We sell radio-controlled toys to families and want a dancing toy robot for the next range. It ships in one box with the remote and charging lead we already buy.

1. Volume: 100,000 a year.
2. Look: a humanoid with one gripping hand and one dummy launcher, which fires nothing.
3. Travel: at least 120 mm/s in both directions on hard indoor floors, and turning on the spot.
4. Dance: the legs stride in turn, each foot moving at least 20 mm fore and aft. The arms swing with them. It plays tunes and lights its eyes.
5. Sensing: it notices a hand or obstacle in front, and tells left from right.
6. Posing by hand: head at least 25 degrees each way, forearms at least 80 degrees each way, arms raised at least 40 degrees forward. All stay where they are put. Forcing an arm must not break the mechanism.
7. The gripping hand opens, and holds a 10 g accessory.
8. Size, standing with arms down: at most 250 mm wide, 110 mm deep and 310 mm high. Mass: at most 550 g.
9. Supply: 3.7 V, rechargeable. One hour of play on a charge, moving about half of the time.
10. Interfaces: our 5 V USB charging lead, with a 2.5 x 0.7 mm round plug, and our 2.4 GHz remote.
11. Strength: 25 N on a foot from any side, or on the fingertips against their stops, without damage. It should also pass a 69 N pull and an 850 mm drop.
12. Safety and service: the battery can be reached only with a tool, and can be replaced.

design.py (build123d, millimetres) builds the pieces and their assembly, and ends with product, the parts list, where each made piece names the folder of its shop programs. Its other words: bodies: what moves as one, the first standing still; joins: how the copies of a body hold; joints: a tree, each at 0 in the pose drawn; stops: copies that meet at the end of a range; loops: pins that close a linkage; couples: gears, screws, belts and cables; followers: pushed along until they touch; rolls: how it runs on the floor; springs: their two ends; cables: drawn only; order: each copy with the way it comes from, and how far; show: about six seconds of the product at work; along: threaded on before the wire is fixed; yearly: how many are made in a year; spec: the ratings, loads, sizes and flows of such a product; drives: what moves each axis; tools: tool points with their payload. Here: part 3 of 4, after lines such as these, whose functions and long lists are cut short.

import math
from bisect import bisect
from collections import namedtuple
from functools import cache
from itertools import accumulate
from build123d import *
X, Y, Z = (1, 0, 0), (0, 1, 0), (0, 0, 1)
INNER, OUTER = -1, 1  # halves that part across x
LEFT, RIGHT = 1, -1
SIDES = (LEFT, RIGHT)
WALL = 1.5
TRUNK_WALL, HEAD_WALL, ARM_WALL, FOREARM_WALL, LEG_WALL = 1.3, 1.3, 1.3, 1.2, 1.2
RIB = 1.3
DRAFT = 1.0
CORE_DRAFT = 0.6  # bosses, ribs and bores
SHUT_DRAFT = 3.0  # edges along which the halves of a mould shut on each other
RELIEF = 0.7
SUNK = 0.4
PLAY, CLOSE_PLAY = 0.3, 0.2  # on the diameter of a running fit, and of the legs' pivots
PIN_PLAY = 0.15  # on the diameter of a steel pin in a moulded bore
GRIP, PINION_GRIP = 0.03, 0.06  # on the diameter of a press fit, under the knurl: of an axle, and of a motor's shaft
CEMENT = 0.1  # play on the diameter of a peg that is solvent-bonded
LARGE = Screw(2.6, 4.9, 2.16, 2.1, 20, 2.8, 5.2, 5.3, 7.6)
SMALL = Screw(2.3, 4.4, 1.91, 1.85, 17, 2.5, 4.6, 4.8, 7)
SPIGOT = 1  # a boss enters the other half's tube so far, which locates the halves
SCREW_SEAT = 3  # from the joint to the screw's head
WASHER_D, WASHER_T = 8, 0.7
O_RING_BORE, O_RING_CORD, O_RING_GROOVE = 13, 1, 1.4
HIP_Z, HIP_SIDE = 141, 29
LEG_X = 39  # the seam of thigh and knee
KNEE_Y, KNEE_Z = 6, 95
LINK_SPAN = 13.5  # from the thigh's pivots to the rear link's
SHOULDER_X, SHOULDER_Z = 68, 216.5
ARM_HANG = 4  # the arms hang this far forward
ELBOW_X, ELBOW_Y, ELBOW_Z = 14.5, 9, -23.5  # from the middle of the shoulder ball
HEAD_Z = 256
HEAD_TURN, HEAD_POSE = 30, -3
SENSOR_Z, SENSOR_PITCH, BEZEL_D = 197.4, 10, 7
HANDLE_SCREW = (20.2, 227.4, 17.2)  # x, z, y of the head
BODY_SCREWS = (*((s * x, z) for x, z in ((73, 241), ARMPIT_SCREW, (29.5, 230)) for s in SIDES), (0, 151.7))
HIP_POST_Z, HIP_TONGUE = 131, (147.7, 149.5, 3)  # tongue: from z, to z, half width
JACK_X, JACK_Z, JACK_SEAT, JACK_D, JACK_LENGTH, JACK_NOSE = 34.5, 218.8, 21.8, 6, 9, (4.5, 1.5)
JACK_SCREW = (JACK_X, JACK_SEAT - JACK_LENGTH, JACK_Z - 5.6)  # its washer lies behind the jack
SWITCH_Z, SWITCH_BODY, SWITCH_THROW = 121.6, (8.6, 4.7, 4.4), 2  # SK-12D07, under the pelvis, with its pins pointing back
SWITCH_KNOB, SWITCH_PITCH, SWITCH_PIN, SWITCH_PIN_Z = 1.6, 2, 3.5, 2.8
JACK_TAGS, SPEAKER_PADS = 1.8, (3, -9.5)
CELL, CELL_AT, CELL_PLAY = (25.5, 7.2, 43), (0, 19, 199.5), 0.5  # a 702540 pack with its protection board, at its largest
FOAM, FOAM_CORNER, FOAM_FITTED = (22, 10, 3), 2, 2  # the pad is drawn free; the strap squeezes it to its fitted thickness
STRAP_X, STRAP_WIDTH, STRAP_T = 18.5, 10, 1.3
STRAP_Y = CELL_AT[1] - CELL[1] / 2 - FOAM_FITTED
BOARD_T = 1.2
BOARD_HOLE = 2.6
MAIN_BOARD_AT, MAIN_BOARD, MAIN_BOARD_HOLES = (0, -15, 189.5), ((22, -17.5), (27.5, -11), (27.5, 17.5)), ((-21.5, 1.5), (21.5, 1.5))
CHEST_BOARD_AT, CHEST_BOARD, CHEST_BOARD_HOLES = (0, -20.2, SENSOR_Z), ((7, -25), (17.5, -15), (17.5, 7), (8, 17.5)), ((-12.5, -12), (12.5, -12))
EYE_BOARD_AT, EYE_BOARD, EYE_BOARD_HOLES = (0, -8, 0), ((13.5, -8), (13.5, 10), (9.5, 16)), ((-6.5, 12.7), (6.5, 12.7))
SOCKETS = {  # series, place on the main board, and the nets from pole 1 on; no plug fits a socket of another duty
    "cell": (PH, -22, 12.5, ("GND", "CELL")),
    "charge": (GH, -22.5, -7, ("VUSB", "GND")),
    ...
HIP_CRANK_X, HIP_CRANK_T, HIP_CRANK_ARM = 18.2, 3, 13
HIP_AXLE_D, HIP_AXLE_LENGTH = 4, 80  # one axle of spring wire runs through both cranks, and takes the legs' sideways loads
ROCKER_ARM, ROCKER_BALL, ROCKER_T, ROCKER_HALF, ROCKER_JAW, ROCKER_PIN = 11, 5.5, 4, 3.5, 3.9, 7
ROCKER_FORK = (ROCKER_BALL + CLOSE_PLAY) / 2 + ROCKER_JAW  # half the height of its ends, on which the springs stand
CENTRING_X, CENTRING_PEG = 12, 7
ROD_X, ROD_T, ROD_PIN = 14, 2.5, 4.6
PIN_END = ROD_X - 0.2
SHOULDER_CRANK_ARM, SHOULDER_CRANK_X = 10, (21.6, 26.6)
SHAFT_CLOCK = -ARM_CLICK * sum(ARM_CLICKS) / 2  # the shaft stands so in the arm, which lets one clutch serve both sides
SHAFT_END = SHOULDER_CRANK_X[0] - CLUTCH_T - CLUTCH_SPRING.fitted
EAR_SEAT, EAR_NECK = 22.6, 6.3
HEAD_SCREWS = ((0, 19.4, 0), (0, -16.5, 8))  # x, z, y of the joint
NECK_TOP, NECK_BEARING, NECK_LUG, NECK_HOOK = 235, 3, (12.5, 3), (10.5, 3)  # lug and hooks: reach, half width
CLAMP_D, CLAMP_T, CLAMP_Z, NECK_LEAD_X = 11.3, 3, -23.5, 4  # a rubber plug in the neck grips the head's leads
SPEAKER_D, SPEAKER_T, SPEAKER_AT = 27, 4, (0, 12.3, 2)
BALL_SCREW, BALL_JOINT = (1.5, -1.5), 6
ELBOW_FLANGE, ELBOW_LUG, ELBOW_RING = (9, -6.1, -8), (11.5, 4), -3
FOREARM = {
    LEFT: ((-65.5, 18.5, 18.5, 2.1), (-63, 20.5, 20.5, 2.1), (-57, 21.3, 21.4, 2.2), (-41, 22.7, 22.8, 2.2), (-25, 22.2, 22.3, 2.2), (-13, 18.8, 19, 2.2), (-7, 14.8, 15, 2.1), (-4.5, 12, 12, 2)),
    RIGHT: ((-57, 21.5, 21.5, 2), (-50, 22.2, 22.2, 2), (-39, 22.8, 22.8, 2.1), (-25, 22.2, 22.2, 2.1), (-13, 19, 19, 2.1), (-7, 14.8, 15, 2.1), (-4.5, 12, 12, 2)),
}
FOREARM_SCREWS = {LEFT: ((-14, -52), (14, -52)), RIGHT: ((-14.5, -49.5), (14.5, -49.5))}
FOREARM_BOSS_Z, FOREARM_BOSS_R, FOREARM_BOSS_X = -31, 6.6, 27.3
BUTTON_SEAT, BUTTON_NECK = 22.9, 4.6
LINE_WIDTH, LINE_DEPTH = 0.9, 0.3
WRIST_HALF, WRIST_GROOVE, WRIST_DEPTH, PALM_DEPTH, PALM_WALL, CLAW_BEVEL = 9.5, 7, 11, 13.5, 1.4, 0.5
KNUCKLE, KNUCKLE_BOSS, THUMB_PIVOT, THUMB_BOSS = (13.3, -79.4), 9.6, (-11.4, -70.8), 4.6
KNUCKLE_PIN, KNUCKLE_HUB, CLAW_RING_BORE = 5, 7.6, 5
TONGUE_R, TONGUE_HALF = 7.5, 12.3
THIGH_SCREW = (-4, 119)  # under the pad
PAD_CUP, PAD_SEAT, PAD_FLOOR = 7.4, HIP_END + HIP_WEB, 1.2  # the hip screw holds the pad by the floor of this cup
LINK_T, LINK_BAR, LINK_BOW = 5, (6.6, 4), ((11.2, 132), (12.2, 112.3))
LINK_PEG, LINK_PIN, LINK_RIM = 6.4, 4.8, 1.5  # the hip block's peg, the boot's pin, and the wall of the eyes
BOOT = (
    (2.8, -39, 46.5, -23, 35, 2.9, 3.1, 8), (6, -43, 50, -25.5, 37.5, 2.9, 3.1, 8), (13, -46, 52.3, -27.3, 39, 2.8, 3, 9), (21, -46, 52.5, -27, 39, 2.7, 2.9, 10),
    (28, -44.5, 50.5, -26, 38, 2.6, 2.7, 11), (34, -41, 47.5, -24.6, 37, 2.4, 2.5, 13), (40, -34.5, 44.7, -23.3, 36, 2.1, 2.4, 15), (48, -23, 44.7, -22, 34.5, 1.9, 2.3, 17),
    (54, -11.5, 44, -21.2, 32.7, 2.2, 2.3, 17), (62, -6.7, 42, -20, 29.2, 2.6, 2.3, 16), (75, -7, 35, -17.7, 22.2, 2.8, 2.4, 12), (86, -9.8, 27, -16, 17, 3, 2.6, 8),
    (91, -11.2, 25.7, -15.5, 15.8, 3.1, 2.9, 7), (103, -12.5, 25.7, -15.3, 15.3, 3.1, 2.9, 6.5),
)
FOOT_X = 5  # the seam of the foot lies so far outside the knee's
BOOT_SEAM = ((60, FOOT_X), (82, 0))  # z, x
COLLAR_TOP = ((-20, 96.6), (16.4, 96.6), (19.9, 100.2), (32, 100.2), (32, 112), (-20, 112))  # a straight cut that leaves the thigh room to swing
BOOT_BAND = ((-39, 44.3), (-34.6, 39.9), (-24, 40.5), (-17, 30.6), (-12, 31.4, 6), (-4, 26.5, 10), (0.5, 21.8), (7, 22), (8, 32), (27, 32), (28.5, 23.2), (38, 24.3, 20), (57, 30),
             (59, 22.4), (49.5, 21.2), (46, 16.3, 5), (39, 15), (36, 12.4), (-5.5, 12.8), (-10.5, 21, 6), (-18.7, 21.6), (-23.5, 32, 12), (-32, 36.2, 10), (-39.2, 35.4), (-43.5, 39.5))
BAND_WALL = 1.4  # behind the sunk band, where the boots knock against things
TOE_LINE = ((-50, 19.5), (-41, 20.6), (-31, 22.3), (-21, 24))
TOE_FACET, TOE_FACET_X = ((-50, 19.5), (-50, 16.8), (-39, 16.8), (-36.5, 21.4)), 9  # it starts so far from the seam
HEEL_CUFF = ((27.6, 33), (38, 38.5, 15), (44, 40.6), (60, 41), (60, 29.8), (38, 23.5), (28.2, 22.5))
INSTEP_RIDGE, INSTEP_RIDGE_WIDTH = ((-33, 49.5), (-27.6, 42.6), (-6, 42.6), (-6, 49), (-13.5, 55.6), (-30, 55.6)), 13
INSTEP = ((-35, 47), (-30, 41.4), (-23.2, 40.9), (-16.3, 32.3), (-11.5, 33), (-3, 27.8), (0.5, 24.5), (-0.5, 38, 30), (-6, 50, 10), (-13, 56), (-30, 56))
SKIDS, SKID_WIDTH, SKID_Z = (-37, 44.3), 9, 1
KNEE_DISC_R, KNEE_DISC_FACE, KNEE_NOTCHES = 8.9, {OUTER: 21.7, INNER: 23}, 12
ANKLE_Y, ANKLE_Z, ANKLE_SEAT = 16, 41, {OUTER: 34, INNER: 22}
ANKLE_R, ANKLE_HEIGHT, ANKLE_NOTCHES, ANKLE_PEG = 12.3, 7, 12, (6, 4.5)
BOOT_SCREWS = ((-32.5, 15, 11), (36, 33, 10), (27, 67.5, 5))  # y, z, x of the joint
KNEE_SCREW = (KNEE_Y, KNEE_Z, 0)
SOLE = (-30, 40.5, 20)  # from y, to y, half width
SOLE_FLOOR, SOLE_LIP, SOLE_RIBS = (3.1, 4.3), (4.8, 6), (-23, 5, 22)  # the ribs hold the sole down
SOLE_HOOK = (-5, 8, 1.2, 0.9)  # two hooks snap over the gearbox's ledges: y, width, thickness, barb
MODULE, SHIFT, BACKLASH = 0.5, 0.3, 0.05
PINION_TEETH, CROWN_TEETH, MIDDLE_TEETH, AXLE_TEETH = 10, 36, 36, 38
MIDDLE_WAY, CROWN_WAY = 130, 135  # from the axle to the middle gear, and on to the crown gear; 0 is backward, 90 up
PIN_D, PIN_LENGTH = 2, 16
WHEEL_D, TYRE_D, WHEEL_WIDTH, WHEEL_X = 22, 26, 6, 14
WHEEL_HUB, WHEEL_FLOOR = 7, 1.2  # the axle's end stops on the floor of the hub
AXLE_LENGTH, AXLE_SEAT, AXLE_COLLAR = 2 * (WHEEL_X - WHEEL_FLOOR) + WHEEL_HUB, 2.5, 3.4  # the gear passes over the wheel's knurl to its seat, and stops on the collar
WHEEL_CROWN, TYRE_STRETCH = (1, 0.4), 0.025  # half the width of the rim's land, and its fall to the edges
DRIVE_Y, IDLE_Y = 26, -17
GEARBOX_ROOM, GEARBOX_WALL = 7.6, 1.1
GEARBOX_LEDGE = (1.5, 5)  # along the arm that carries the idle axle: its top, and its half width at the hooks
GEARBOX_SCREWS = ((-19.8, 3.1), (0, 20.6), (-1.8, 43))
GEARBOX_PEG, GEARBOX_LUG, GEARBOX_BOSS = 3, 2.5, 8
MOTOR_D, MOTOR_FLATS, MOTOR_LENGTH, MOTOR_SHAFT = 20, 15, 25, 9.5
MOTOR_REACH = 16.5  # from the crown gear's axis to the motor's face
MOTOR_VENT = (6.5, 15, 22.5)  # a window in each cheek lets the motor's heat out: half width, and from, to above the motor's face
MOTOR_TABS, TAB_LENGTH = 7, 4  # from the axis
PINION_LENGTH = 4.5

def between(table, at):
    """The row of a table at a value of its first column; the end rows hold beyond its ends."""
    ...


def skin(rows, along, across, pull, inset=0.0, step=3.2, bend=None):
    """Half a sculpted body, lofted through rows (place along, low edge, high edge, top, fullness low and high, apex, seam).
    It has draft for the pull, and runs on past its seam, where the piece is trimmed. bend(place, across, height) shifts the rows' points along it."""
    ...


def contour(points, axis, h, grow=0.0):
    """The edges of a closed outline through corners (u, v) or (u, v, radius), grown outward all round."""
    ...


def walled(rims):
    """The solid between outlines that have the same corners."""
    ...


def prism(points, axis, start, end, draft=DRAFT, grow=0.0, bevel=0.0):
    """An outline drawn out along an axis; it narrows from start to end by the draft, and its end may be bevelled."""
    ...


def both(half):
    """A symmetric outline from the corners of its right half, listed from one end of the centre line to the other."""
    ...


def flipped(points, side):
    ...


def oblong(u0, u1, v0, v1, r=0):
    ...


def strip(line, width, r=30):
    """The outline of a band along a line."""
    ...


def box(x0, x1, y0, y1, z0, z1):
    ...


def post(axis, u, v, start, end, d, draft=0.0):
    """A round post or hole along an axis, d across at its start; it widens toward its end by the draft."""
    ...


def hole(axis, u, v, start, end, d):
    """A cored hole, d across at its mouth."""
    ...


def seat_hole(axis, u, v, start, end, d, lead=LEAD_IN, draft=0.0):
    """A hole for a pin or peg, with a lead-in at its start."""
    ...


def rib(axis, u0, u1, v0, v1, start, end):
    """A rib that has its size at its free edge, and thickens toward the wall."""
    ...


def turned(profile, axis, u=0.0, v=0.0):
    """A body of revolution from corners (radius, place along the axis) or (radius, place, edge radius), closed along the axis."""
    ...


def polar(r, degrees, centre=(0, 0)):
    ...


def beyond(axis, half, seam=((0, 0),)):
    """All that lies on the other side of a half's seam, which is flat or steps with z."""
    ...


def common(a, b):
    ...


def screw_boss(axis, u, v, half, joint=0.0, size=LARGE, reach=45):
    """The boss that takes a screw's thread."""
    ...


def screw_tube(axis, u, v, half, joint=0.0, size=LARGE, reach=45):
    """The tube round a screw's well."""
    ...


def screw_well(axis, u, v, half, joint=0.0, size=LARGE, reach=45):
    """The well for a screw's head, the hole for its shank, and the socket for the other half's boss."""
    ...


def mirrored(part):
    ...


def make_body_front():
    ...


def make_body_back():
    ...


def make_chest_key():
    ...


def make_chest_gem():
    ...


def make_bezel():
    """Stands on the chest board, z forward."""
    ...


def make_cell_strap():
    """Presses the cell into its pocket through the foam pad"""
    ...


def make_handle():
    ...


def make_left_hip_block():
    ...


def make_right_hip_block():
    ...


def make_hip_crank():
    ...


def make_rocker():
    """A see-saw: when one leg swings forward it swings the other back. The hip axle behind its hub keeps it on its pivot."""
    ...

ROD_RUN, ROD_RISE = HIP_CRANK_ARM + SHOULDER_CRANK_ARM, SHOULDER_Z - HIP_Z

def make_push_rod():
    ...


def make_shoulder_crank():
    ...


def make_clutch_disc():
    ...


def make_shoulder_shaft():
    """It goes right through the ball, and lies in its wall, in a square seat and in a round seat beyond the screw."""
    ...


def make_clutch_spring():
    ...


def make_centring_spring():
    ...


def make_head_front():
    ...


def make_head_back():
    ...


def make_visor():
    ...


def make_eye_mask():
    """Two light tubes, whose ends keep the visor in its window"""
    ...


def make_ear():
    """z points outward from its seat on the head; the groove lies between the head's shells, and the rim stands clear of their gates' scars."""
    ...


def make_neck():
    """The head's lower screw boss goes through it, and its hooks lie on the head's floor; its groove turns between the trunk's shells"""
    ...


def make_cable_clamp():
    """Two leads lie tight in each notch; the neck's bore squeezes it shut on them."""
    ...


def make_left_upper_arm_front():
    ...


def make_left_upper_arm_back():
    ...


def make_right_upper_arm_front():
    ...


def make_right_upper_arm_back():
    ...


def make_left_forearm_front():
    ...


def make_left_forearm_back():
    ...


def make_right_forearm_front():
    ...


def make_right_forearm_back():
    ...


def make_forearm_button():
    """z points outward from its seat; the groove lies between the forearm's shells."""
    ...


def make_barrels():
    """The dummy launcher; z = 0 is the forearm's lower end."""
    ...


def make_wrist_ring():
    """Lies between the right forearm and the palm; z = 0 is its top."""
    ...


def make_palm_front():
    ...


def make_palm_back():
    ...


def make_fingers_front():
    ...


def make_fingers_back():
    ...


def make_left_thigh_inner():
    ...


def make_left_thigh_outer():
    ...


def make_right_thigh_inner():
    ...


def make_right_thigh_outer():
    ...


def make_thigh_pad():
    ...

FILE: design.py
@cache
def make_rear_link():
    """With the thigh it makes a parallelogram, which keeps the boot level."""
    eyes = ((LINK_SPAN, HIP_Z), (KNEE_Y + LINK_SPAN, KNEE_Z))
    with BuildPart() as link:
        add(prism(strip((eyes[0], *LINK_BOW, eyes[1]), LINK_BAR[0], 12), X, -LINK_BAR[1] / 2, LINK_BAR[1] / 2, 0))
        for (y, z), pin in zip(eyes, (LINK_PEG, LINK_PIN)):
            add(post(X, y, z, -LINK_T / 2, LINK_T / 2, pin + 2 * LINK_RIM))
            add([seat_hole(X, y, z, s * LINK_T / 2, 0, pin + CLOSE_PLAY) for s in SIDES], mode=Mode.SUBTRACT)
    return link.part


# Boots; x = 0 is the knee's seam

MIDDLE_AT = polar(MODULE * (PINION_TEETH + AXLE_TEETH) / 2, MIDDLE_WAY)  # from the drive axle
CROWN_AT = polar(MODULE * (PINION_TEETH + MIDDLE_TEETH) / 2, CROWN_WAY, MIDDLE_AT)
MOTOR_FACE = CROWN_AT[1] + MOTOR_REACH
GEARBOX_SIDE = GEARBOX_ROOM + GEARBOX_WALL
GEARBOX_PEGS = ((CROWN_AT[0] - 5.2, CROWN_AT[1] - 2), (CROWN_AT[0], MOTOR_FACE + 11))
KNEE_DISC_BACK = TONGUE_HALF + 0.25


def boot_skin(half, inset=0.0):
    rows = tuple((z, toe, heel, outer if half == OUTER else -inner, n0, n1, apex, half * between(BOOT_SEAM, z)[1]) for z, toe, heel, inner, outer, n0, n1, apex in BOOT)
    return skin(rows, Z, Y, (half, 0, 0), inset, 3.8)


def ankle_pocket(half, inset=0.0):
    return post(X, ANKLE_Y, ANKLE_Z, half * (ANKLE_SEAT[half] - inset), half * 50, 2 * (ANKLE_R + 0.3 + inset), 3)


def knee_disc(half, inset=0.0):
    face, r = KNEE_DISC_FACE[half] - inset, KNEE_DISC_R - inset
    profile = ((r, KNEE_DISC_BACK - 2 * inset), (r - 0.2, face - 2.6 + inset * 0.4), (r - 2 + inset * 0.5, face))
    return turned([(a, half * h) for a, h in profile], X, KNEE_Y, KNEE_Z)


def collar_top(half):
    return prism(COLLAR_TOP, X, -half * 3, half * 18, SHUT_DRAFT, 0.4)


def sole_notch(half):
    y0, y1, wide = SOLE
    flare = (wide + 9) * math.tan(math.radians(SHUT_DRAFT))
    return prism([(FOOT_X + half * x, y, *r) for x, y, *r in ((-9, y0 - flare), (wide, y0, 5), (wide, y1, 6), (-9, y1 + flare))], Z, 0, SOLE_LIP[0], 0)


def boot_wells():
    return [screw_well(X, y, z, INNER, joint) for y, z, joint in (*BOOT_SCREWS, KNEE_SCREW)]


def boot(half):
    past, far, seat = beyond(X, half, BOOT_SEAM), half * 50, ANKLE_SEAT[half]
    (peg_d, peg_length), face = ANKLE_PEG, half * KNEE_DISC_FACE[half]
    link = post(X, KNEE_Y + LINK_SPAN, KNEE_Z, half * (LINK_T / 2 + 0.2), far, LINK_PIN + (2.2 if half == INNER else 0.8), CORE_DRAFT)
    gearbox = [(DRIVE_Y + y, TYRE_D / 2 + z) for y, z in GEARBOX_PEGS]
    inside = [
        *((screw_boss if half == OUTER else screw_tube)(X, y, z, half, joint, reach=50) for y, z, joint in BOOT_SCREWS),
        link.cut(seat_hole(X, KNEE_Y + LINK_SPAN, KNEE_Z, half * (LINK_T / 2 + 0.2), far, LINK_PIN + 0.1, draft=CORE_DRAFT)) if half == INNER else link,
        *(post(X, y, z, FOOT_X + half * GEARBOX_SIDE, far, GEARBOX_PEG + 2.5, CORE_DRAFT).cut(seat_hole(X, y, z, FOOT_X + half * GEARBOX_SIDE, far, GEARBOX_PEG + 0.2, 0.5, CORE_DRAFT)) for y, z in gearbox),
        post(X, ANKLE_Y, ANKLE_Z, half * (seat - peg_length - 1.5), far, peg_d + 2.8, CORE_DRAFT),
        Compound([prism(outline, X, half * 42, -half * 8, CORE_DRAFT, 1.2) for outline in (BOOT_BAND, TOE_FACET)]).cut(boot_skin(half, BAND_WALL + SUNK)),  # the wall follows what is sunk
        prism(oblong(-60, 60, -5, SOLE_FLOOR[1]), X, FOOT_X - half * 2, far, -DRAFT),  # the floor is stouter than the wall
        *(rib(X, y, y + 7, SOLE_LIP[1] + 0.1, SOLE_LIP[1] + 0.1 + RIB, FOOT_X + half * (SOLE[2] - 0.5), far) for y in SOLE_RIBS),
    ]
    notch = prism(oblong(KNEE_DISC_R - 1.1, KNEE_DISC_R + 1, -0.9, 0.9), X, face - half * 3.8, face + half, -DRAFT)
    toe = prism(strip(TOE_LINE, LINE_WIDTH), X, half * 42, -half * 8, CORE_DRAFT, 0.45).fuse(prism(TOE_FACET, X, half * 42, FOOT_X + half * TOE_FACET_X, CORE_DRAFT, 0.2))
    sunk = [prism(BOOT_BAND, X, half * 42, -half * 8, CORE_DRAFT, 0.15), toe]
    with BuildPart() as disc:
        add(knee_disc(half))
        add([notch.rotate(Axis.X, 360 * (k + 0.5) / KNEE_NOTCHES).moved(Pos(0, KNEE_Y, KNEE_Z)) for k in range(KNEE_NOTCHES)], mode=Mode.SUBTRACT)
        add(post(X, KNEE_Y, KNEE_Z, face - half * 0.5, face + half, 10.4), mode=Mode.SUBTRACT)
    with BuildPart() as shell:
        add(boot_skin(half))
        add([common(boot_skin(half, -height), prism(plate, X, FOOT_X - half * 0.8, half * 42, CORE_DRAFT)) for plate, height in ((INSTEP, RELIEF), (HEEL_CUFF, SUNK))])
        add(common(boot_skin(half, -RELIEF - SUNK), prism(INSTEP_RIDGE, X, FOOT_X - half * 0.6, FOOT_X + half * INSTEP_RIDGE_WIDTH / 2, CORE_DRAFT)))
        add([Compound(sunk).cut(boot_skin(half, SUNK)), ankle_pocket(half)], mode=Mode.SUBTRACT)
        add(post(X, ANKLE_Y, ANKLE_Z, half * seat, half * (seat - 6), 2 * ANKLE_R, 3))
        if half == INNER:
            add([prism(oblong(y - 1.5, y + 1.5, SKID_Z, 4, 0.7), X, FOOT_X + 0.5, FOOT_X - SKID_WIDTH) for y in SKIDS])
        add(boot_skin(half, LEG_WALL).cut(ankle_pocket(half, LEG_WALL), *inside), mode=Mode.SUBTRACT)
        add([past, collar_top(half), sole_notch(half), post(X, ANKLE_Y, ANKLE_Z, half * (seat - peg_length - 0.3), far, peg_d + 0.01, CORE_DRAFT)], mode=Mode.SUBTRACT)
        add(disc.part)
        add(knee_disc(half, WALL), mode=Mode.SUBTRACT)
        add(post(X, KNEE_Y, KNEE_Z, 0, face - half, LARGE.tube, CORE_DRAFT))
        if half == OUTER:
            add([post(X, KNEE_Y, KNEE_Z, -SPIGOT, 1, LARGE.boss), turned(((LINK_PIN / 2, 3), (LINK_PIN / 2 - 0.08, -LINK_T + 0.4), (LINK_PIN / 2 - 0.4, -LINK_T)), X, KNEE_Y + LINK_SPAN, KNEE_Z)])
            add(hole(X, KNEE_Y, KNEE_Z, -SPIGOT, LARGE.pilot_depth - SPIGOT, LARGE.pilot), mode=Mode.SUBTRACT)
        else:
            add([post(X, y, z, joint, between(BOOT_SEAM, z)[1] - 2, LARGE.tube, CORE_DRAFT) for y, z, joint in BOOT_SCREWS])
            add(boot_wells(), mode=Mode.SUBTRACT)
    return shell.part


@cache
def make_left_boot_inner():
    return boot(INNER)


@cache
def make_left_boot_outer():
    return boot(OUTER)


@cache
def make_right_boot_inner():
    return mirrored(make_left_boot_inner())


@cache
def make_right_boot_outer():
    return mirrored(make_left_boot_outer())


@cache
def make_ankle_disc():
    """z points outward from its seat."""
    r, h, (peg, length) = ANKLE_R, ANKLE_HEIGHT, ANKLE_PEG
    with BuildPart() as disc:
        add(turned(((r, 0), (r - 0.2, 2.6, 3), (r - 2.6, h - 0.6, 1.5), (r - 4.6, h, 0.6), (r - 5.1, h - 0.8), (r - 5.6, h - 0.8), (r - 6, h - 0.3, 0.5), (0, h - 0.1)), Z))
        add(turned(((r - 1.9, 0), (r - 2, 1.5), (r - 4, h - 2.2)), Z), mode=Mode.SUBTRACT)
        add(turned(((peg / 2 + 0.05, h - 2), ((peg - CEMENT) / 2, 0.5 - length), (peg / 2 - 0.4, -length)), Z))
        add(post(Z, 0, 0, -length, h - 2.3, peg - 2.4, -DRAFT), mode=Mode.SUBTRACT)
        notch = prism(((r - 0.9, 2.4), (r + 1, 2.4), (r + 1, h), (r - 3.1, h), (r - 2.7, h - 1.4)), Y, -1.2, 1.2, 0)
        add([notch.rotate(Axis.Z, 360 * k / ANKLE_NOTCHES) for k in range(ANKLE_NOTCHES)], mode=Mode.SUBTRACT)
    return disc.part


def hook_windows():
    """The steel that forms the sole's barbs comes up through these."""
    (y, width, _, _), x = SOLE_HOOK, GEARBOX_LEDGE[1] + 0.1
    ends = ((2.2, 0.65, 0.85, SOLE_FLOOR[0] - 1), (1.5, 0, 0.15, TYRE_D / 2 + GEARBOX_LEDGE[0] + 0.05))  # inward, outward, past the hook's ends, z
    return [walled([contour(flipped(oblong(x - a, x + b, y - width / 2 - c, y + width / 2 + c), s), Z, z) for a, b, c, z in ends]) for s in SIDES]


@cache
def make_sole():
    """It snaps onto the gearbox, and the boot's halves close on its lips. x = 0 is the foot's seam"""
    (y0, y1, wide), (bottom, floor), (lip, top), (y, width, thick, barb) = SOLE, SOLE_FLOOR, SOLE_LIP, SOLE_HOOK
    x, catch = GEARBOX_LEDGE[1] + 0.1, TYRE_D / 2 + GEARBOX_LEDGE[0] + 0.05
    hook = ((x, floor), (x + thick + 0.6, floor), (x + thick - 0.2, catch + 2.7), (x + 0.4, catch + 2.7), (x - 0.1 - barb, catch + 0.4), (x - 0.1 - barb, catch), (x, catch))
    with BuildPart() as sole:
        with BuildSketch(Plane.XY.offset(bottom)):
            with Locations((0, (y0 + y1) / 2)):
                RectangleRounded(2 * wide - 0.3, y1 - y0 - 0.3, 6)
        extrude(amount=floor - bottom)
        for s in SIDES:
            add(prism(flipped(((wide - 1.8, floor), (wide - 0.15, floor), (wide - 0.15, lip), (wide + 1.6, lip), (wide + 1.6, top), (wide - 1.8, top)), s), Y, y0 + 5.5, y1 - 10, 0))
        with BuildSketch(Plane.XY.offset(bottom)):
            with Locations((0, DRIVE_Y)):
                RectangleRounded(2 * WHEEL_X + WHEEL_WIDTH + 1.6, 21.4, 0.8)
            with Locations(*((s * WHEEL_X, IDLE_Y) for s in SIDES)):
                RectangleRounded(WHEEL_WIDTH + 1.6, 19.4, 0.8)
        extrude(amount=floor - bottom, mode=Mode.SUBTRACT)
        add([common(prism(flipped(hook, s), Y, y - width, y + width, 0), prism(oblong(-10, 10, y - width / 2, y + width / 2), Z, floor, catch + 3)) for s in SIDES])
        add(hook_windows(), mode=Mode.SUBTRACT)
    return sole.part


# Boot drives: gears are drawn about z, which lies along the robot's x, with z = 0 at the gearbox's seam

CROWN_BACK, CROWN_FACE, CROWN_COLLAR, CROWN_TOP = -5, -3.3, 0.3, 3
MIDDLE_WHEEL, MIDDLE_TOP = (0.5, 2.7), 6.6
AXLE_WHEEL, AXLE_HUB, AXLE_BACK = (3.2, 6.2), (-2, 6.6), -3  # the collar lies between its back and the gear's hub
IDLER_AT = (IDLE_Y - DRIVE_Y, (WHEEL_D - TYRE_D) / 2)


def gear_face(teeth, shift, z):
    """An involute gear of 20 degrees, one tooth on +x."""
    pitch, angle = MODULE * teeth / 2, math.radians(20)
    base, tip, root = pitch * math.cos(angle), pitch + MODULE * (1 + shift), pitch - MODULE * (1.25 - shift)
    involute = lambda r: math.tan(a := math.acos(min(base / r, 1))) - a
    half = lambda r: math.degrees((math.pi / 2 + 2 * shift * math.tan(angle) - BACKLASH / MODULE) / teeth + involute(pitch) - involute(r))
    start, edges = max(base, root), []
    for k in range(teeth):
        at = lambda r, side, k=k: (*polar(r, 360 * k / teeth + side * half(r)), z)
        flank = (start, (start + tip) / 2, tip)
        edges += [Edge.make_three_point_arc(*(at(r, -1) for r in flank)), Edge.make_line(at(tip, -1), at(tip, 1)), Edge.make_three_point_arc(*(at(r, 1) for r in flank[::-1]))]
        gap = [at(start, 1), *([at(root, 1), at(root, -1, k + 1)] if root < start else []), at(start, -1, k + 1)]
        edges += [Edge.make_line(a, b) for a, b in zip(gap, gap[1:])]
    return Face(Wire(edges))


@cache
def make_motor_pinion():
    with BuildPart() as pinion:
        extrude(gear_face(PINION_TEETH, SHIFT, 0), amount=PINION_LENGTH, dir=Z)
        add(turned(((PIN_D / 2 + 0.25, 0), ((PIN_D - PINION_GRIP) / 2, 0.3), ((PIN_D - PINION_GRIP) / 2, PINION_LENGTH)), Z), mode=Mode.SUBTRACT)
    return pinion.part


@cache
def make_crown_gear():
    pitch, tip = MODULE * CROWN_TEETH / 2, -MODULE * (PINION_TEETH / 2 - 1 + SHIFT)
    tooth = prism(((-0.52, CROWN_FACE - 0.1), (0.52, CROWN_FACE - 0.1), (0.13, tip), (-0.13, tip)), X, pitch - 0.3, pitch + 1, 0)
    with BuildPart() as gear:
        add(turned(((2.5, CROWN_BACK), (2.5, CROWN_BACK + 0.5), (pitch + 1.1, CROWN_BACK + 0.5), (pitch + 1.1, CROWN_FACE), (3.4, CROWN_FACE), (3.35, CROWN_COLLAR)), Z))
        extrude(gear_face(PINION_TEETH, SHIFT, CROWN_COLLAR), amount=CROWN_TOP - CROWN_COLLAR, dir=Z)
        add([tooth.rotate(Axis.Z, 360 * k / CROWN_TEETH) for k in range(CROWN_TEETH)])
        add(seat_hole(Z, 0, 0, CROWN_BACK, CROWN_TOP, PIN_D + PIN_PLAY), mode=Mode.SUBTRACT)
    return gear.part


@cache
def make_middle_gear():
    low, high = MIDDLE_WHEEL
    with BuildPart() as gear:
        extrude(gear_face(MIDDLE_TEETH, -SHIFT, low), amount=high - low, dir=Z)
        extrude(gear_face(PINION_TEETH, SHIFT, high), amount=MIDDLE_TOP - high, dir=Z)
        add(seat_hole(Z, 0, 0, low, MIDDLE_TOP, PIN_D + PIN_PLAY), mode=Mode.SUBTRACT)
    return gear.part


@cache
def make_axle_gear():
    (low, high), (start, end) = AXLE_WHEEL, AXLE_HUB
    with BuildPart() as gear:
        extrude(gear_face(AXLE_TEETH, -SHIFT, low), amount=high - low, dir=Z)
        add(post(Z, 0, 0, high, high - 1.2, 15.2, -DRAFT), mode=Mode.SUBTRACT)
        add([post(Z, 0, 0, start, low, 4.6, CORE_DRAFT), post(Z, 0, 0, low, end, 4.7)])
        add(seat_hole(Z, 0, 0, start, end, AXLE_SEAT - GRIP), mode=Mode.SUBTRACT)
    return gear.part


def gearbox_body(half, grow):
    """The room of the three gears and the motor, grown by a wall."""
    start, end, y = -half * (0 if grow == GEARBOX_WALL else 1), half * (GEARBOX_ROOM + grow), CROWN_AT[0]
    lobes = [post(X, *at, start, end, 2 * (r + grow), -CORE_DRAFT) for at, r in (((0, 0), 10.3), (MIDDLE_AT, 9.8), (CROWN_AT, 10.6))]
    wide = MOTOR_D / 2 + 0.15
    bays = (oblong(y - wide, y + wide, MOTOR_FACE - 0.1, MOTOR_FACE + MOTOR_LENGTH + 0.15), oblong(y - 4, y + 4, CROWN_AT[1], MOTOR_FACE - 1.6))
    return lobes[0].fuse(*lobes[1:], *(prism(bay, X, start, end, CORE_DRAFT, grow) for bay in bays))


def gearbox_openings(half):
    """What opens at the seam: the seat of the motor's nose, and the way for its terminals."""
    y, end = CROWN_AT[0], MOTOR_FACE + MOTOR_LENGTH
    return [post(Z, 0, y, MOTOR_FACE - 2, MOTOR_FACE + 1, 6.1), prism(oblong(y - 9, y + 9, end - 1, end + 3), X, -half, half * 5.3, SHUT_DRAFT, 0.2)]


def gearbox_arm(half):
    """It reaches forward to the idle axle, and lies on the sole."""
    (y, z), (top, wide), floor = IDLER_AT, GEARBOX_LEDGE, SOLE_FLOOR[1] + 0.05 - TYRE_D / 2
    web = ((y - 3.8, top, 2), (y - 3.8, floor, 2), (-12, floor, 2), (-7, -5), (-12, 12), (-23, 11), (y + 10, top))
    hub = post(X, y, z, 0, half * (WHEEL_X - WHEEL_HUB / 2 - 0.2), AXLE_COLLAR + 3, -CORE_DRAFT)
    hook, width, thick, _ = SOLE_HOOK
    ledge = prism(oblong(y, GEARBOX_SCREWS[0][0] - 4.7, top - 1.3, top), X, 0, half * (wide + thick), CORE_DRAFT)
    notch = prism(oblong(hook - DRIVE_Y - width / 2, hook - DRIVE_Y + width / 2, top - 3, top + 3), X, half * wide, half * (wide + 3), -DRAFT)  # the sole's hook lies in it
    return [prism(web, X, 0, half * GEARBOX_WALL, 0), ledge.cut(notch), hub]


def idler_bore(half):
    land, r = half * (AXLE_HUB[1] + 0.4), AXLE_COLLAR / 2 + 0.3
    return turned(((r + 0.1, 0), (r, land - half), ((PIN_D + PLAY) / 2 - 0.01, land), ((PIN_D + PIN_PLAY) / 2, half * 12)), X, *IDLER_AT)

def motor_vent(half):
    y, (wide, low, high) = CROWN_AT[0], MOTOR_VENT
    return prism(oblong(y - wide, y + wide, MOTOR_FACE + low, MOTOR_FACE + high, 1.5), X, half * (GEARBOX_ROOM - 1), half * (GEARBOX_SIDE + 1), -DRAFT)


def gearbox(half):
    """The base, on -x, takes the screws' threads."""
    wall = half * GEARBOX_ROOM
    seats = {INNER: (((0, 0), AXLE_BACK), (MIDDLE_AT, CROWN_BACK), (CROWN_AT, CROWN_BACK)), OUTER: (((0, 0), AXLE_HUB[1]), (MIDDLE_AT, MIDDLE_TOP), (CROWN_AT, CROWN_TOP))}[half]
    with BuildPart() as case:
        add([gearbox_body(half, GEARBOX_WALL), *gearbox_arm(half)])
        add([post(X, y, z, 0, half * (GEARBOX_BOSS if half == INNER else GEARBOX_LUG), 6.4, -CORE_DRAFT) for y, z in GEARBOX_SCREWS])
        add([turned(((GEARBOX_PEG / 2, wall), (GEARBOX_PEG / 2, half * (GEARBOX_SIDE + 2.6)), (GEARBOX_PEG / 2 - 0.4, half * (GEARBOX_SIDE + 3))), X, y, z) for y, z in GEARBOX_PEGS])
        add([gearbox_body(half, 0), *gearbox_openings(half), motor_vent(half), idler_bore(half)], mode=Mode.SUBTRACT)
        add([*(post(X, *at, end + half * 0.15, wall + half * 0.5, 4.3, CORE_DRAFT) for at, end in seats), *(post(X, *at, wall + half * 0.6, half * (GEARBOX_SIDE + 0.4), 4.3, -DRAFT) for at, _ in seats)])
        for at, end in seats:
            mouth = end + half * 0.15
            add(seat_hole(X, *at, mouth, half * 12, PIN_D + PLAY, draft=CORE_DRAFT) if at == (0, 0) else seat_hole(X, *at, mouth, half * (PIN_LENGTH / 2 + 0.1), PIN_D + 0.03), mode=Mode.SUBTRACT)
        if half == INNER:
            add(post(X, *polar(2.5, CROWN_WAY + 180, MIDDLE_AT), MIDDLE_WHEEL[0] - 0.15, wall - 0.5, 2.4, CORE_DRAFT))  # takes up the middle gear's end play
            add([post(X, y, z, 0.8, -1, SMALL.boss - 0.4) for y, z in GEARBOX_SCREWS])
            add([hole(X, y, z, 1, -9, SMALL.pilot) for y, z in GEARBOX_SCREWS], mode=Mode.SUBTRACT)
        else:
            add([turned(((SMALL.boss / 2 - 0.1, 0), (SMALL.boss / 2 - 0.15, 0.9), (SMALL.clear / 2, 0.9), (SMALL.clear / 2, 3)), X, y, z) for y, z in GEARBOX_SCREWS], mode=Mode.SUBTRACT)
    return case.part


@cache
def make_gearbox_base():
    return gearbox(INNER)


@cache
def make_gearbox_cover():
    return gearbox(OUTER)


def axle_profile():
    r, end, seat, collar = PIN_D / 2, AXLE_LENGTH / 2, AXLE_SEAT / 2, AXLE_COLLAR / 2
    return ((0, -end), (r - 0.2, -end), (r, 0.2 - end), (r, AXLE_BACK), (collar, AXLE_BACK), (collar, AXLE_HUB[0]), (seat, AXLE_HUB[0]), (seat, AXLE_HUB[1] - 0.8), (r, AXLE_HUB[1] - 0.2), (r, end - 0.2), (r - 0.2, end), (0, end))


@cache
def make_axle():
    """Knurled under the gear and both wheels."""
    with BuildPart() as axle:
        with BuildSketch(Plane.XZ):
            Polygon(*axle_profile(), align=None)
        revolve(axis=Axis.Z)
    return axle.part


@cache
def make_wheel():
    """z points away from the gearbox."""
    r, half, hub, (land, fall) = WHEEL_D / 2, WHEEL_WIDTH / 2, WHEEL_HUB / 2, WHEEL_CROWN
    side = ((r, land), (r - fall, half), (r - 1.3, half), (r - 1.4, 0.6), (2.4, 0.6), (2.3, hub), (0, hub))
    with BuildPart() as wheel:
        with BuildSketch(Plane.XZ):
            Polygon(*side, *((a, -h) for a, h in reversed(side)), align=None)
        revolve(axis=Axis.Z)
        add(seat_hole(Z, 0, 0, -hub, hub - WHEEL_FLOOR, PIN_D - GRIP), mode=Mode.SUBTRACT)
    return wheel.part


@cache
def make_tyre():
    """Stretched over the wheel's crown, which keeps it on."""
    r, half, (land, fall) = WHEEL_D / 2 * (1 - TYRE_STRETCH), WHEEL_WIDTH / 2, WHEEL_CROWN
    with BuildPart() as tyre:
        Cylinder(TYRE_D / 2, WHEEL_WIDTH)
        fillet(tyre.edges().filter_by(GeomType.CIRCLE), 0.8)
        add(turned(((r - fall, -half), (r, -land), (r, land), (r - fall, half)), Z), mode=Mode.SUBTRACT)
    return tyre.part


# Boards and foam


def board(outline, holes):
    with BuildPart() as plate:
        with BuildSketch():
            Polygon(*outline, align=None)
            with Locations(*holes):
                Circle(BOARD_HOLE / 2, mode=Mode.SUBTRACT)
        extrude(amount=BOARD_T)
    return plate.part


@cache
def make_main_board():
    return board(both(MAIN_BOARD), MAIN_BOARD_HOLES)


@cache
def make_chest_board():
    return board(both(CHEST_BOARD), CHEST_BOARD_HOLES)


@cache
def make_eye_board():
    return board(both(EYE_BOARD), EYE_BOARD_HOLES)


@cache
def make_cell_pad():
    with BuildPart() as pad:
        with BuildSketch():
            RectangleRounded(*FOAM[:2], FOAM_CORNER)
        extrude(amount=FOAM[2])
    return pad.part


# Bought parts


def tapping_screw(size, length, washer=0.0):
    r, head, height = size.d / 2, size.head / 2, size.head_height
    collar = ((WASHER_D / 2, 0), (WASHER_D / 2, washer), (head, washer)) if washer else ((head, 0),)
    with BuildPart() as screw:
        with BuildSketch(Plane.XZ):
            Polygon((0, -length), (0.25, -length), (r, 0.8 * size.d - length), (r, 0), *collar, (head, 0.58 * height), (0.67 * head, height), (0, height), align=None)
        revolve(axis=Axis.Z)
        with BuildSketch(Plane.XY.offset(height)):
            Rectangle(size.d, 0.5)
            Rectangle(0.5, size.d)
        extrude(amount=-0.5 * height, mode=Mode.SUBTRACT)
    return screw.part


@cache
def make_large_screw():
    return tapping_screw(LARGE, 8)


@cache
def make_small_screw():
    return tapping_screw(SMALL, 10)


@cache
def make_board_screw():
    return tapping_screw(SMALL, 6)


@cache
def make_washer_screw():
    return tapping_screw(SMALL, 6, WASHER_T)


def o_ring(bore):
    with BuildPart() as ring:
        Torus((bore + O_RING_CORD) / 2, O_RING_CORD / 2)
    return ring.part


@cache
def make_friction_ring():
    return o_ring(O_RING_BORE)


@cache
def make_claw_ring():
    return o_ring(CLAW_RING_BORE)


def steel_pin(d, length):
    with BuildPart() as pin:
        Cylinder(d / 2, length, align=(Align.CENTER, Align.CENTER, Align.MIN))
        chamfer(pin.edges().filter_by(GeomType.CIRCLE), d / 10)
    return pin.part


@cache
def make_gear_pin():
    return steel_pin(PIN_D, PIN_LENGTH)


@cache
def make_hip_axle():
    return steel_pin(HIP_AXLE_D, HIP_AXLE_LENGTH)


@cache
def make_motor():
    """A 130 can; its shaft points along z from its face."""
    with BuildPart() as can:
        with BuildSketch():
            Circle(MOTOR_D / 2)
            Rectangle(MOTOR_FLATS, MOTOR_D, mode=Mode.INTERSECT)
        extrude(amount=-MOTOR_LENGTH)
        add([post(Z, 0, 0, 0, 1.6, 6), post(Z, 0, 0, -MOTOR_LENGTH, -MOTOR_LENGTH - 2, 10)])
        add([box(-1, 1, s * MOTOR_TABS - 0.2, s * MOTOR_TABS + 0.2, -MOTOR_LENGTH, -MOTOR_LENGTH - TAB_LENGTH) for s in SIDES])
        add(rotor_body(0.04), mode=Mode.SUBTRACT)
    return can.part


def rotor_body(play=0.0):
    shaft, drum = PIN_D / 2 + play, 6.3 + play
    return turned(((shaft, MOTOR_SHAFT), (shaft, play - 4), (drum, play - 4), (drum, -18 - play), (shaft, -18 - play), (shaft, -MOTOR_LENGTH - 1 - play)), Z)


@cache
def make_rotor():
    with BuildPart() as rotor:
        add(rotor_body())
        chamfer(rotor.faces().sort_by(Axis.Z)[-1].edges(), 0.2)
    return rotor.part


@cache
def make_capacitor():
    """A disc whose leads reach the motor's tabs; z = 0 is their level."""
    with BuildPart() as disc:
        add([post(Y, 0, 0, 0.2 - MOTOR_TABS, MOTOR_TABS - 0.2, 0.5), post(X, 0, 1.4, -1, 1, 4)])
    return disc.part


@cache
def make_cell():
    with BuildPart() as pouch:
        Box(*CELL)
        fillet(pouch.edges().filter_by(Axis.Z), 1.5)
    return pouch.part


@cache
def make_speaker():
    """z = 0 is the rim; the magnet points along z."""
    x, y = SPEAKER_PADS
    with BuildPart() as speaker:
        add(turned(((SPEAKER_D / 2, 0), (SPEAKER_D / 2, 1.8), (SPEAKER_D / 2 - 1.5, 2.2), (7, 2.2), (7, SPEAKER_T)), Z))
        add([box(s * x - 1, s * x + 1, y - 1, y + 1, 2, 2.7) for s in SIDES])
    return speaker.part


@cache
def make_switch():
    """z = 0 is its face; the knob points down, and its three pins and two legs back."""
    length, width, height = SWITCH_BODY
    with BuildPart() as case:
        Box(length, width, height, align=(Align.CENTER, Align.CENTER, Align.MIN))
        add([box(x - 0.25, x + 0.25, width / 2, width / 2 + SWITCH_PIN, SWITCH_PIN_Z - 0.2, SWITCH_PIN_Z + 0.2) for x in (-SWITCH_PITCH, 0, SWITCH_PITCH, 0.3 - length / 2, length / 2 - 0.3)])
        add(slider_body(SWITCH_THROW, 0.04), mode=Mode.SUBTRACT)
    return case.part


def slider_body(travel=0.0, play=0.0):
    x, half = (SWITCH_KNOB + travel) / 2, SWITCH_KNOB / 2 + play
    return box(-x, x, -half, half, -3, 1).fuse(box(-x - 1, x + 1, -half - 0.5, half + 0.5, 0.5 - play, 2 + play))


@cache
def make_slider():
    with BuildPart() as slider:
        add(slider_body())
    return slider.part


@cache
def make_jack():
    """For a 2.5 x 0.7 DC plug with a barrel 10 long; z = 0 is its shoulder, and its nose stands in the shell's hole."""
    nose, height = JACK_NOSE
    with BuildPart() as jack:
        add([post(Z, 0, 0, 0, -JACK_LENGTH, JACK_D), post(Z, 0, 0, 0, height, nose)])
        add([box(s * JACK_TAGS - 0.15, s * JACK_TAGS + 0.15, -0.8, 0.8, -JACK_LENGTH, -JACK_LENGTH - 2) for s in SIDES])
        add(post(Z, 0, 0, height, -7, 2.7), mode=Mode.SUBTRACT)
        add(post(Z, 0, 0, height - 1, -7, 0.7))
    return jack.part


def pole_row(name):
    series, _, _, nets = SOCKETS[name]
    return series, (len(nets) - 1) * series.pitch


def plug_body(name, grow=0.0):
    series, row = pole_row(name)
    half, deep = (row + series.plug_ends) / 2 - 0.3, series.socket_depth / 2 - 0.6
    return prism(((-half, -deep), (half, -deep), (half, deep - 0.5), (0.6, deep - 0.5), (0.6, deep), (-0.6, deep), (-0.6, deep - 0.5), (-half, deep - 0.5)), Z, 1.4, series.plug_top, 0, grow)


def socket(name):
    series, row = pole_row(name)
    with BuildPart() as housing:
        Box(row + series.socket_ends, series.socket_depth, series.socket_height, align=(Align.CENTER, Align.CENTER, Align.MIN))
        add(plug_body(name, -GRIP / 2), mode=Mode.SUBTRACT)
    return housing.part


def plug(name):
    series, row = pole_row(name)
    with BuildPart() as housing:
        add(plug_body(name))
        with Locations((0, 0, series.plug_top)):
            Box(row + series.plug_ends, series.plug_depth, series.plug_top - series.socket_height - 0.2, align=(Align.CENTER, Align.CENTER, Align.MAX))
    return housing.part


@cache
def make_socket():
    return socket("left motor")


@cache
def make_plug():
    return plug("left motor")


@cache
def make_wide_socket():
    return socket("chest")


@cache
def make_wide_plug():
    return plug("chest")


@cache
def make_head_socket():
    return socket("head")


@cache
def make_head_plug():
    return plug("head")


@cache
def make_switch_socket():
    return socket("switch")


@cache
def make_switch_plug():
    return plug("switch")


@cache
def make_cell_socket():
    return socket("cell")


@cache
def make_cell_plug():
    return plug("cell")


@cache
def make_charge_socket():
    return socket("charge")


@cache
def make_charge_plug():
    return plug("charge")


# Places


def facing(at, way, across=None):
    """A frame whose z points the given way; a screw's head looks that way."""
    return Plane(at, x_dir=across or (Y if way[0] else X), z_dir=way).location


def sideways(side):
    return side, 0, 0


FORWARD = (0, -1, 0)
HEAD_AT = Pos(0, 0, HEAD_Z) * Rot(0, 0, HEAD_POSE)
TURN_OVER = {LEFT: Rot(0, 0, 0), RIGHT: Rot(0, 180, 0)}  # a left crank serves on the right
HIP_AT = {s: Pos(0, 0, HIP_Z) * TURN_OVER[s] for s in SIDES}
SHOULDER_AT = {s: Pos(0, 0, SHOULDER_Z) * TURN_OVER[s] for s in SIDES}
SHAFT_AT = {s: Pos(0, 0, SHOULDER_Z) * Rot(SHAFT_CLOCK, 0, 0) * TURN_OVER[s] for s in SIDES}
ARM_AT = {s: Pos(s * SHOULDER_X, 0, SHOULDER_Z) * Rot(-ARM_HANG, 0, 0) for s in SIDES}
ELBOW_AT = {s: ARM_AT[s] * Pos(s * ELBOW_X, ELBOW_Y, ELBOW_Z) for s in SIDES}
LEG_AT = {s: Pos(s * LEG_X, 0, 0) for s in SIDES}
FOOT_AT = {s: Pos(s * (LEG_X + FOOT_X), 0, 0) for s in SIDES}
GEARBOX_AT = {s: FOOT_AT[s] * Pos(0, DRIVE_Y, TYRE_D / 2) for s in SIDES}
IDLE_AT = {s: FOOT_AT[s] * Pos(0, IDLE_Y, WHEEL_D / 2) for s in SIDES}
MOTOR_AT = {s: GEARBOX_AT[s] * facing((0, CROWN_AT[0], MOTOR_FACE), (0, 0, -1)) for s in SIDES}
MAIN_BOARD_PLACE, CHEST_BOARD_PLACE, EYE_BOARD_PLACE = facing(MAIN_BOARD_AT, Y, sideways(RIGHT)), facing(CHEST_BOARD_AT, FORWARD), HEAD_AT * facing(EYE_BOARD_AT, FORWARD)
SPEAKER_PLACE = HEAD_AT * facing(SPEAKER_AT, FORWARD)
SOCKET_AT = {name: MAIN_BOARD_PLACE * Pos(x, y, BOARD_T) * Rot(0, 0, 180 * (y < 0)) for name, (_, x, y, _) in SOCKETS.items()}
STRAP_PLACE = facing((0, STRAP_Y, CELL_AT[2]), FORWARD)
MOTORS = ("left motor", "right motor")


def meshed(phase, teeth, way, other):
    """The angle of a gear that meshes with one at the given angle."""
    return way + 180 - 180 / other - (phase - way) * teeth / other


MIDDLE_PHASE = meshed(0, AXLE_TEETH, MIDDLE_WAY, PINION_TEETH)
CROWN_PHASE = meshed(MIDDLE_PHASE, MIDDLE_TEETH, CROWN_WAY, PINION_TEETH)
PINION_PHASE = 180 + 180 / PINION_TEETH + (CROWN_PHASE - 90) * CROWN_TEETH / PINION_TEETH


def gear_at(side, at=(0, 0), phase=0.0, x=0.0):
    return GEARBOX_AT[side] * facing((x, *at), X) * Rot(0, 0, phase)


def point(place, *at):
    return [round(v, 3) for v in (place * Pos(*at)).position]


def way(place, *toward):
    return [round(v, 5) for v in (place * Pos(*toward)).position - place.position]


def copies(name, count, side=None):
    """The names of a piece's copies, or of one side's, of which the left come first."""
    first = count if side == RIGHT else 0
    return [f"{name}-{first + k + 1}" for k in range(count)]


SIDE_NAME = {LEFT: "left", RIGHT: "right"}


def one(name, side):
    return copies(name, 1, side)[0]


def handed(name, side):
    return f"{SIDE_NAME[side].title()} {name}-1"


if __name__ == "__main__":
    assembly = Compound(children=[
        Location() * make_body_front(),  # Body front-1
        Location() * make_body_back(),  # Body back-1
        Location() * make_handle(),  # Handle-1
        Location() * make_chest_key(),  # Chest key-1
        Location() * make_chest_gem(),  # Chest gem-1
        *[CHEST_BOARD_PLACE * Pos(k * SENSOR_PITCH, 0, BOARD_T) * make_bezel() for k in (-1, 0, 1)],  # Bezel
        Location() * make_left_hip_block(),  # Left hip block-1
        Location() * make_right_hip_block(),  # Right hip block-1
        *[facing((x, SCREW_SEAT, z), Y) * make_large_screw() for x, z in BODY_SCREWS],  # Body screw
        *[facing((s * HANDLE_SCREW[0], HANDLE_SCREW[2], HANDLE_SCREW[1]), FORWARD) * make_small_screw() for s in SIDES],  # Handle screw
        facing((SCREW_SEAT, 0, HIP_POST_Z), X) * make_large_screw(),  # Block screw-1
        MAIN_BOARD_PLACE * make_main_board(),  # Main board-1
        CHEST_BOARD_PLACE * make_chest_board(),  # Chest board-1
        *[MAIN_BOARD_PLACE * Pos(x, y, BOARD_T) * make_board_screw() for x, y in MAIN_BOARD_HOLES],  # Main board screw
        *[CHEST_BOARD_PLACE * facing((x, y, 0), (0, 0, -1)) * make_board_screw() for x, y in CHEST_BOARD_HOLES],  # Chest board screw
        *[SOCKET_AT[name] * make_socket() for name in MOTORS],  # Socket
        *[SOCKET_AT[name] * make_plug() for name in MOTORS],  # Plug
        SOCKET_AT["chest"] * make_wide_socket(),  # Wide socket-1
        SOCKET_AT["chest"] * make_wide_plug(),  # Wide plug-1
        SOCKET_AT["head"] * make_head_socket(),  # Head socket-1
        SOCKET_AT["head"] * make_head_plug(),  # Head plug-1
        SOCKET_AT["switch"] * make_switch_socket(),  # Switch socket-1
        SOCKET_AT["switch"] * make_switch_plug(),  # Switch plug-1
        SOCKET_AT["cell"] * make_cell_socket(),  # Cell socket-1
        SOCKET_AT["cell"] * make_cell_plug(),  # Cell plug-1
        SOCKET_AT["charge"] * make_charge_socket(),  # Charge socket-1
        SOCKET_AT["charge"] * make_charge_plug(),  # Charge plug-1
        Pos(CELL_AT) * make_cell(),  # Cell-1
        Pos(CELL_AT) * facing((0, -CELL[1] / 2, 0), FORWARD) * make_cell_pad(),  # Cell pad-1
        STRAP_PLACE * make_cell_strap(),  # Cell strap-1
        *[STRAP_PLACE * Pos(s * STRAP_X, 0, STRAP_T) * make_board_screw() for s in SIDES],  # Strap screw
        facing((JACK_X, JACK_SEAT, JACK_Z), Y) * make_jack(),  # Charging jack-1
        facing(JACK_SCREW, FORWARD) * make_washer_screw(),  # Jack screw-1
        Pos(0, 0, SWITCH_Z) * make_switch(),  # Power switch-1
        Pos(SWITCH_THROW / 2, 0, SWITCH_Z) * make_slider(),  # Switch slider-1
        *[HIP_AT[s] * make_hip_crank() for s in SIDES],  # Hip crank
        facing((-HIP_AXLE_LENGTH / 2, 0, HIP_Z), X) * make_hip_axle(),  # Hip axle-1
        Pos(0, -ROCKER_ARM, HIP_Z) * make_rocker(),  # Rocker-1
        *[Pos(s * CENTRING_X, -ROCKER_ARM, HIP_Z + ROCKER_FORK) * make_centring_spring() for s in SIDES],  # Centring spring
        *[facing((s * ROD_X, HIP_CRANK_ARM, HIP_Z), sideways(s), (0, -ROD_RUN, ROD_RISE)) * make_push_rod() for s in SIDES],  # Push rod
        *[facing((s * PIN_END, HIP_CRANK_ARM, HIP_Z), sideways(-s)) * make_washer_screw() for s in SIDES],  # Lower rod screw
        *[facing((s * PIN_END, -SHOULDER_CRANK_ARM, SHOULDER_Z), sideways(-s)) * make_washer_screw() for s in SIDES],  # Upper rod screw
        *[SHOULDER_AT[s] * make_shoulder_crank() for s in SIDES],  # Shoulder crank
        *[SHAFT_AT[s] * make_clutch_disc() for s in SIDES],  # Clutch disc
        *[SHOULDER_AT[s] * facing((SHAFT_END, 0, 0), X) * make_clutch_spring() for s in SIDES],  # Clutch spring
        *[facing((s * SHAFT_END, 0, SHOULDER_Z), sideways(-s)) * make_washer_screw() for s in SIDES],  # Clutch screw
        *[SHAFT_AT[s] * make_shoulder_shaft() for s in SIDES],  # Shoulder shaft
        HEAD_AT * make_head_front(),  # Head front-1
        HEAD_AT * make_head_back(),  # Head back-1
        HEAD_AT * make_visor(),  # Visor-1
        HEAD_AT * make_eye_mask(),  # Eye mask-1
        HEAD_AT * make_neck(),  # Neck-1
        Pos(0, 0, NECK_TOP - NECK_BEARING / 2) * make_friction_ring(),  # Neck ring-1
        HEAD_AT * Pos(0, 0, CLAMP_Z) * make_cable_clamp(),  # Cable clamp-1
        *[HEAD_AT * facing((s * EAR_SEAT, 0, 0), sideways(s), Z) * make_ear() for s in SIDES],  # Ear
        EYE_BOARD_PLACE * make_eye_board(),  # Eye board-1
        *[EYE_BOARD_PLACE * facing((x, y, 0), (0, 0, -1)) * make_small_screw() for x, y in EYE_BOARD_HOLES],  # Eye board screw
        SPEAKER_PLACE * make_speaker(),  # Speaker-1
        *[HEAD_AT * facing((x, joint + SCREW_SEAT, z), Y) * make_small_screw() for x, z, joint in HEAD_SCREWS],  # Head screw
        ARM_AT[LEFT] * make_left_upper_arm_front(),  # Left upper arm front-1
        ARM_AT[LEFT] * make_left_upper_arm_back(),  # Left upper arm back-1
        ARM_AT[RIGHT] * make_right_upper_arm_front(),  # Right upper arm front-1
        ARM_AT[RIGHT] * make_right_upper_arm_back(),  # Right upper arm back-1
        *[ARM_AT[s] * facing((s * BALL_SCREW[0], BALL_JOINT + SCREW_SEAT, BALL_SCREW[1]), Y) * make_large_screw() for s in SIDES],  # Upper arm screw
        *[ELBOW_AT[s] * Pos(0, 0, ELBOW_RING) * make_friction_ring() for s in SIDES],  # Elbow ring
        ELBOW_AT[LEFT] * make_left_forearm_front(),  # Left forearm front-1
        ELBOW_AT[LEFT] * make_left_forearm_back(),  # Left forearm back-1
        ELBOW_AT[RIGHT] * make_right_forearm_front(),  # Right forearm front-1
        ELBOW_AT[RIGHT] * make_right_forearm_back(),  # Right forearm back-1
        *[ELBOW_AT[s] * facing((x, SCREW_SEAT, z), Y) * make_large_screw() for s in SIDES for x, z in FOREARM_SCREWS[s]],  # Forearm screw
        ELBOW_AT[LEFT] * facing((-BUTTON_SEAT, 0, FOREARM_BOSS_Z), sideways(RIGHT)) * make_forearm_button(),  # Forearm button-1
        ELBOW_AT[LEFT] * Pos(0, 0, FOREARM[LEFT][0][0]) * make_barrels(),  # Barrels-1
        ELBOW_AT[RIGHT] * Pos(0, 0, FOREARM[RIGHT][0][0]) * make_wrist_ring(),  # Wrist ring-1
        ELBOW_AT[RIGHT] * make_palm_front(),  # Palm front-1
        ELBOW_AT[RIGHT] * make_palm_back(),  # Palm back-1
        ELBOW_AT[RIGHT] * make_fingers_front(),  # Fingers front-1
        ELBOW_AT[RIGHT] * make_fingers_back(),  # Fingers back-1
        ELBOW_AT[RIGHT] * facing((-KNUCKLE[0], PALM_DEPTH - PALM_WALL - 0.4 * O_RING_CORD, KNUCKLE[1]), Y) * make_claw_ring(),  # Claw ring-1
        ELBOW_AT[RIGHT] * facing((-KNUCKLE[0], PALM_DEPTH + 0.2, KNUCKLE[1]), Y) * make_small_screw(),  # Palm screw-1
        LEG_AT[LEFT] * make_left_thigh_inner(),  # Left thigh inner-1
        LEG_AT[LEFT] * make_left_thigh_outer(),  # Left thigh outer-1
        LEG_AT[RIGHT] * make_right_thigh_inner(),  # Right thigh inner-1
        LEG_AT[RIGHT] * make_right_thigh_outer(),  # Right thigh outer-1
        *[LEG_AT[s] * Rot(0, 0, 90 - 90 * s) * make_thigh_pad() for s in SIDES],  # Thigh pad
        *[LEG_AT[s] * facing((s * SCREW_SEAT, *THIGH_SCREW), sideways(s)) * make_large_screw() for s in SIDES],  # Thigh screw
        *[LEG_AT[s] * facing((s * (PAD_SEAT + PAD_FLOOR), 0, HIP_Z), sideways(s)) * make_large_screw() for s in SIDES],  # Hip screw
        *[LEG_AT[s] * make_rear_link() for s in SIDES],  # Rear link
        LEG_AT[LEFT] * make_left_boot_inner(),  # Left boot inner-1
        LEG_AT[LEFT] * make_left_boot_outer(),  # Left boot outer-1
        LEG_AT[RIGHT] * make_right_boot_inner(),  # Right boot inner-1
        LEG_AT[RIGHT] * make_right_boot_outer(),  # Right boot outer-1
        *[LEG_AT[s] * facing((s * (joint - SCREW_SEAT), y, z), sideways(-s)) * make_large_screw() for s in SIDES for y, z, joint in (*BOOT_SCREWS, KNEE_SCREW)],  # Boot screw
        *[LEG_AT[s] * facing((s * half * ANKLE_SEAT[half], ANKLE_Y, ANKLE_Z), sideways(s * half)) * make_ankle_disc() for s in SIDES for half in (INNER, OUTER)],  # Ankle disc
        *[FOOT_AT[s] * make_sole() for s in SIDES],  # Sole
        *[GEARBOX_AT[s] * make_gearbox_base() for s in SIDES],  # Gearbox base
        *[GEARBOX_AT[s] * make_gearbox_cover() for s in SIDES],  # Gearbox cover
        *[GEARBOX_AT[s] * facing((GEARBOX_LUG, y, z), X) * make_small_screw() for s in SIDES for y, z in GEARBOX_SCREWS],  # Gearbox screw
        *[MOTOR_AT[s] * make_motor() for s in SIDES],  # Motor
        *[MOTOR_AT[s] * make_rotor() for s in SIDES],  # Rotor
        *[MOTOR_AT[s] * facing((0, 0, -MOTOR_LENGTH - TAB_LENGTH + 1.2), (0, 0, -1)) * make_capacitor() for s in SIDES],  # Capacitor
        *[MOTOR_AT[s] * Pos(0, 0, MOTOR_SHAFT - PINION_LENGTH) * Rot(0, 0, -PINION_PHASE) * make_motor_pinion() for s in SIDES],  # Motor pinion
        *[gear_at(s, at, x=-PIN_LENGTH / 2) * make_gear_pin() for s in SIDES for at in (MIDDLE_AT, CROWN_AT)],  # Gear pin
        *[gear_at(s, CROWN_AT, CROWN_PHASE) * make_crown_gear() for s in SIDES],  # Crown gear
        *[gear_at(s, MIDDLE_AT, MIDDLE_PHASE) * make_middle_gear() for s in SIDES],  # Middle gear
        *[gear_at(s) * make_axle_gear() for s in SIDES],  # Axle gear
        *[at[s] * facing((0, 0, 0), X) * make_axle() for s in SIDES for at in (GEARBOX_AT, IDLE_AT)],  # Axle
        *[at[s] * facing((end * WHEEL_X, 0, 0), sideways(end)) * make_wheel() for s in SIDES for at in (GEARBOX_AT, IDLE_AT) for end in SIDES],  # Wheel
        *[gear_at(s, x=end * WHEEL_X) * make_tyre() for s in SIDES for end in SIDES],  # Tyre
    ])


def made(name, material, finish):
    return {name: {"folder": name.lower().replace(" ", "_"), "material": material, "finish": finish}}


WHITE, GREY, BLACK, BLUE = "#f4f4f2 plastic", "#5d6063 plastic", "black plastic", "#3d9fd6 paint"
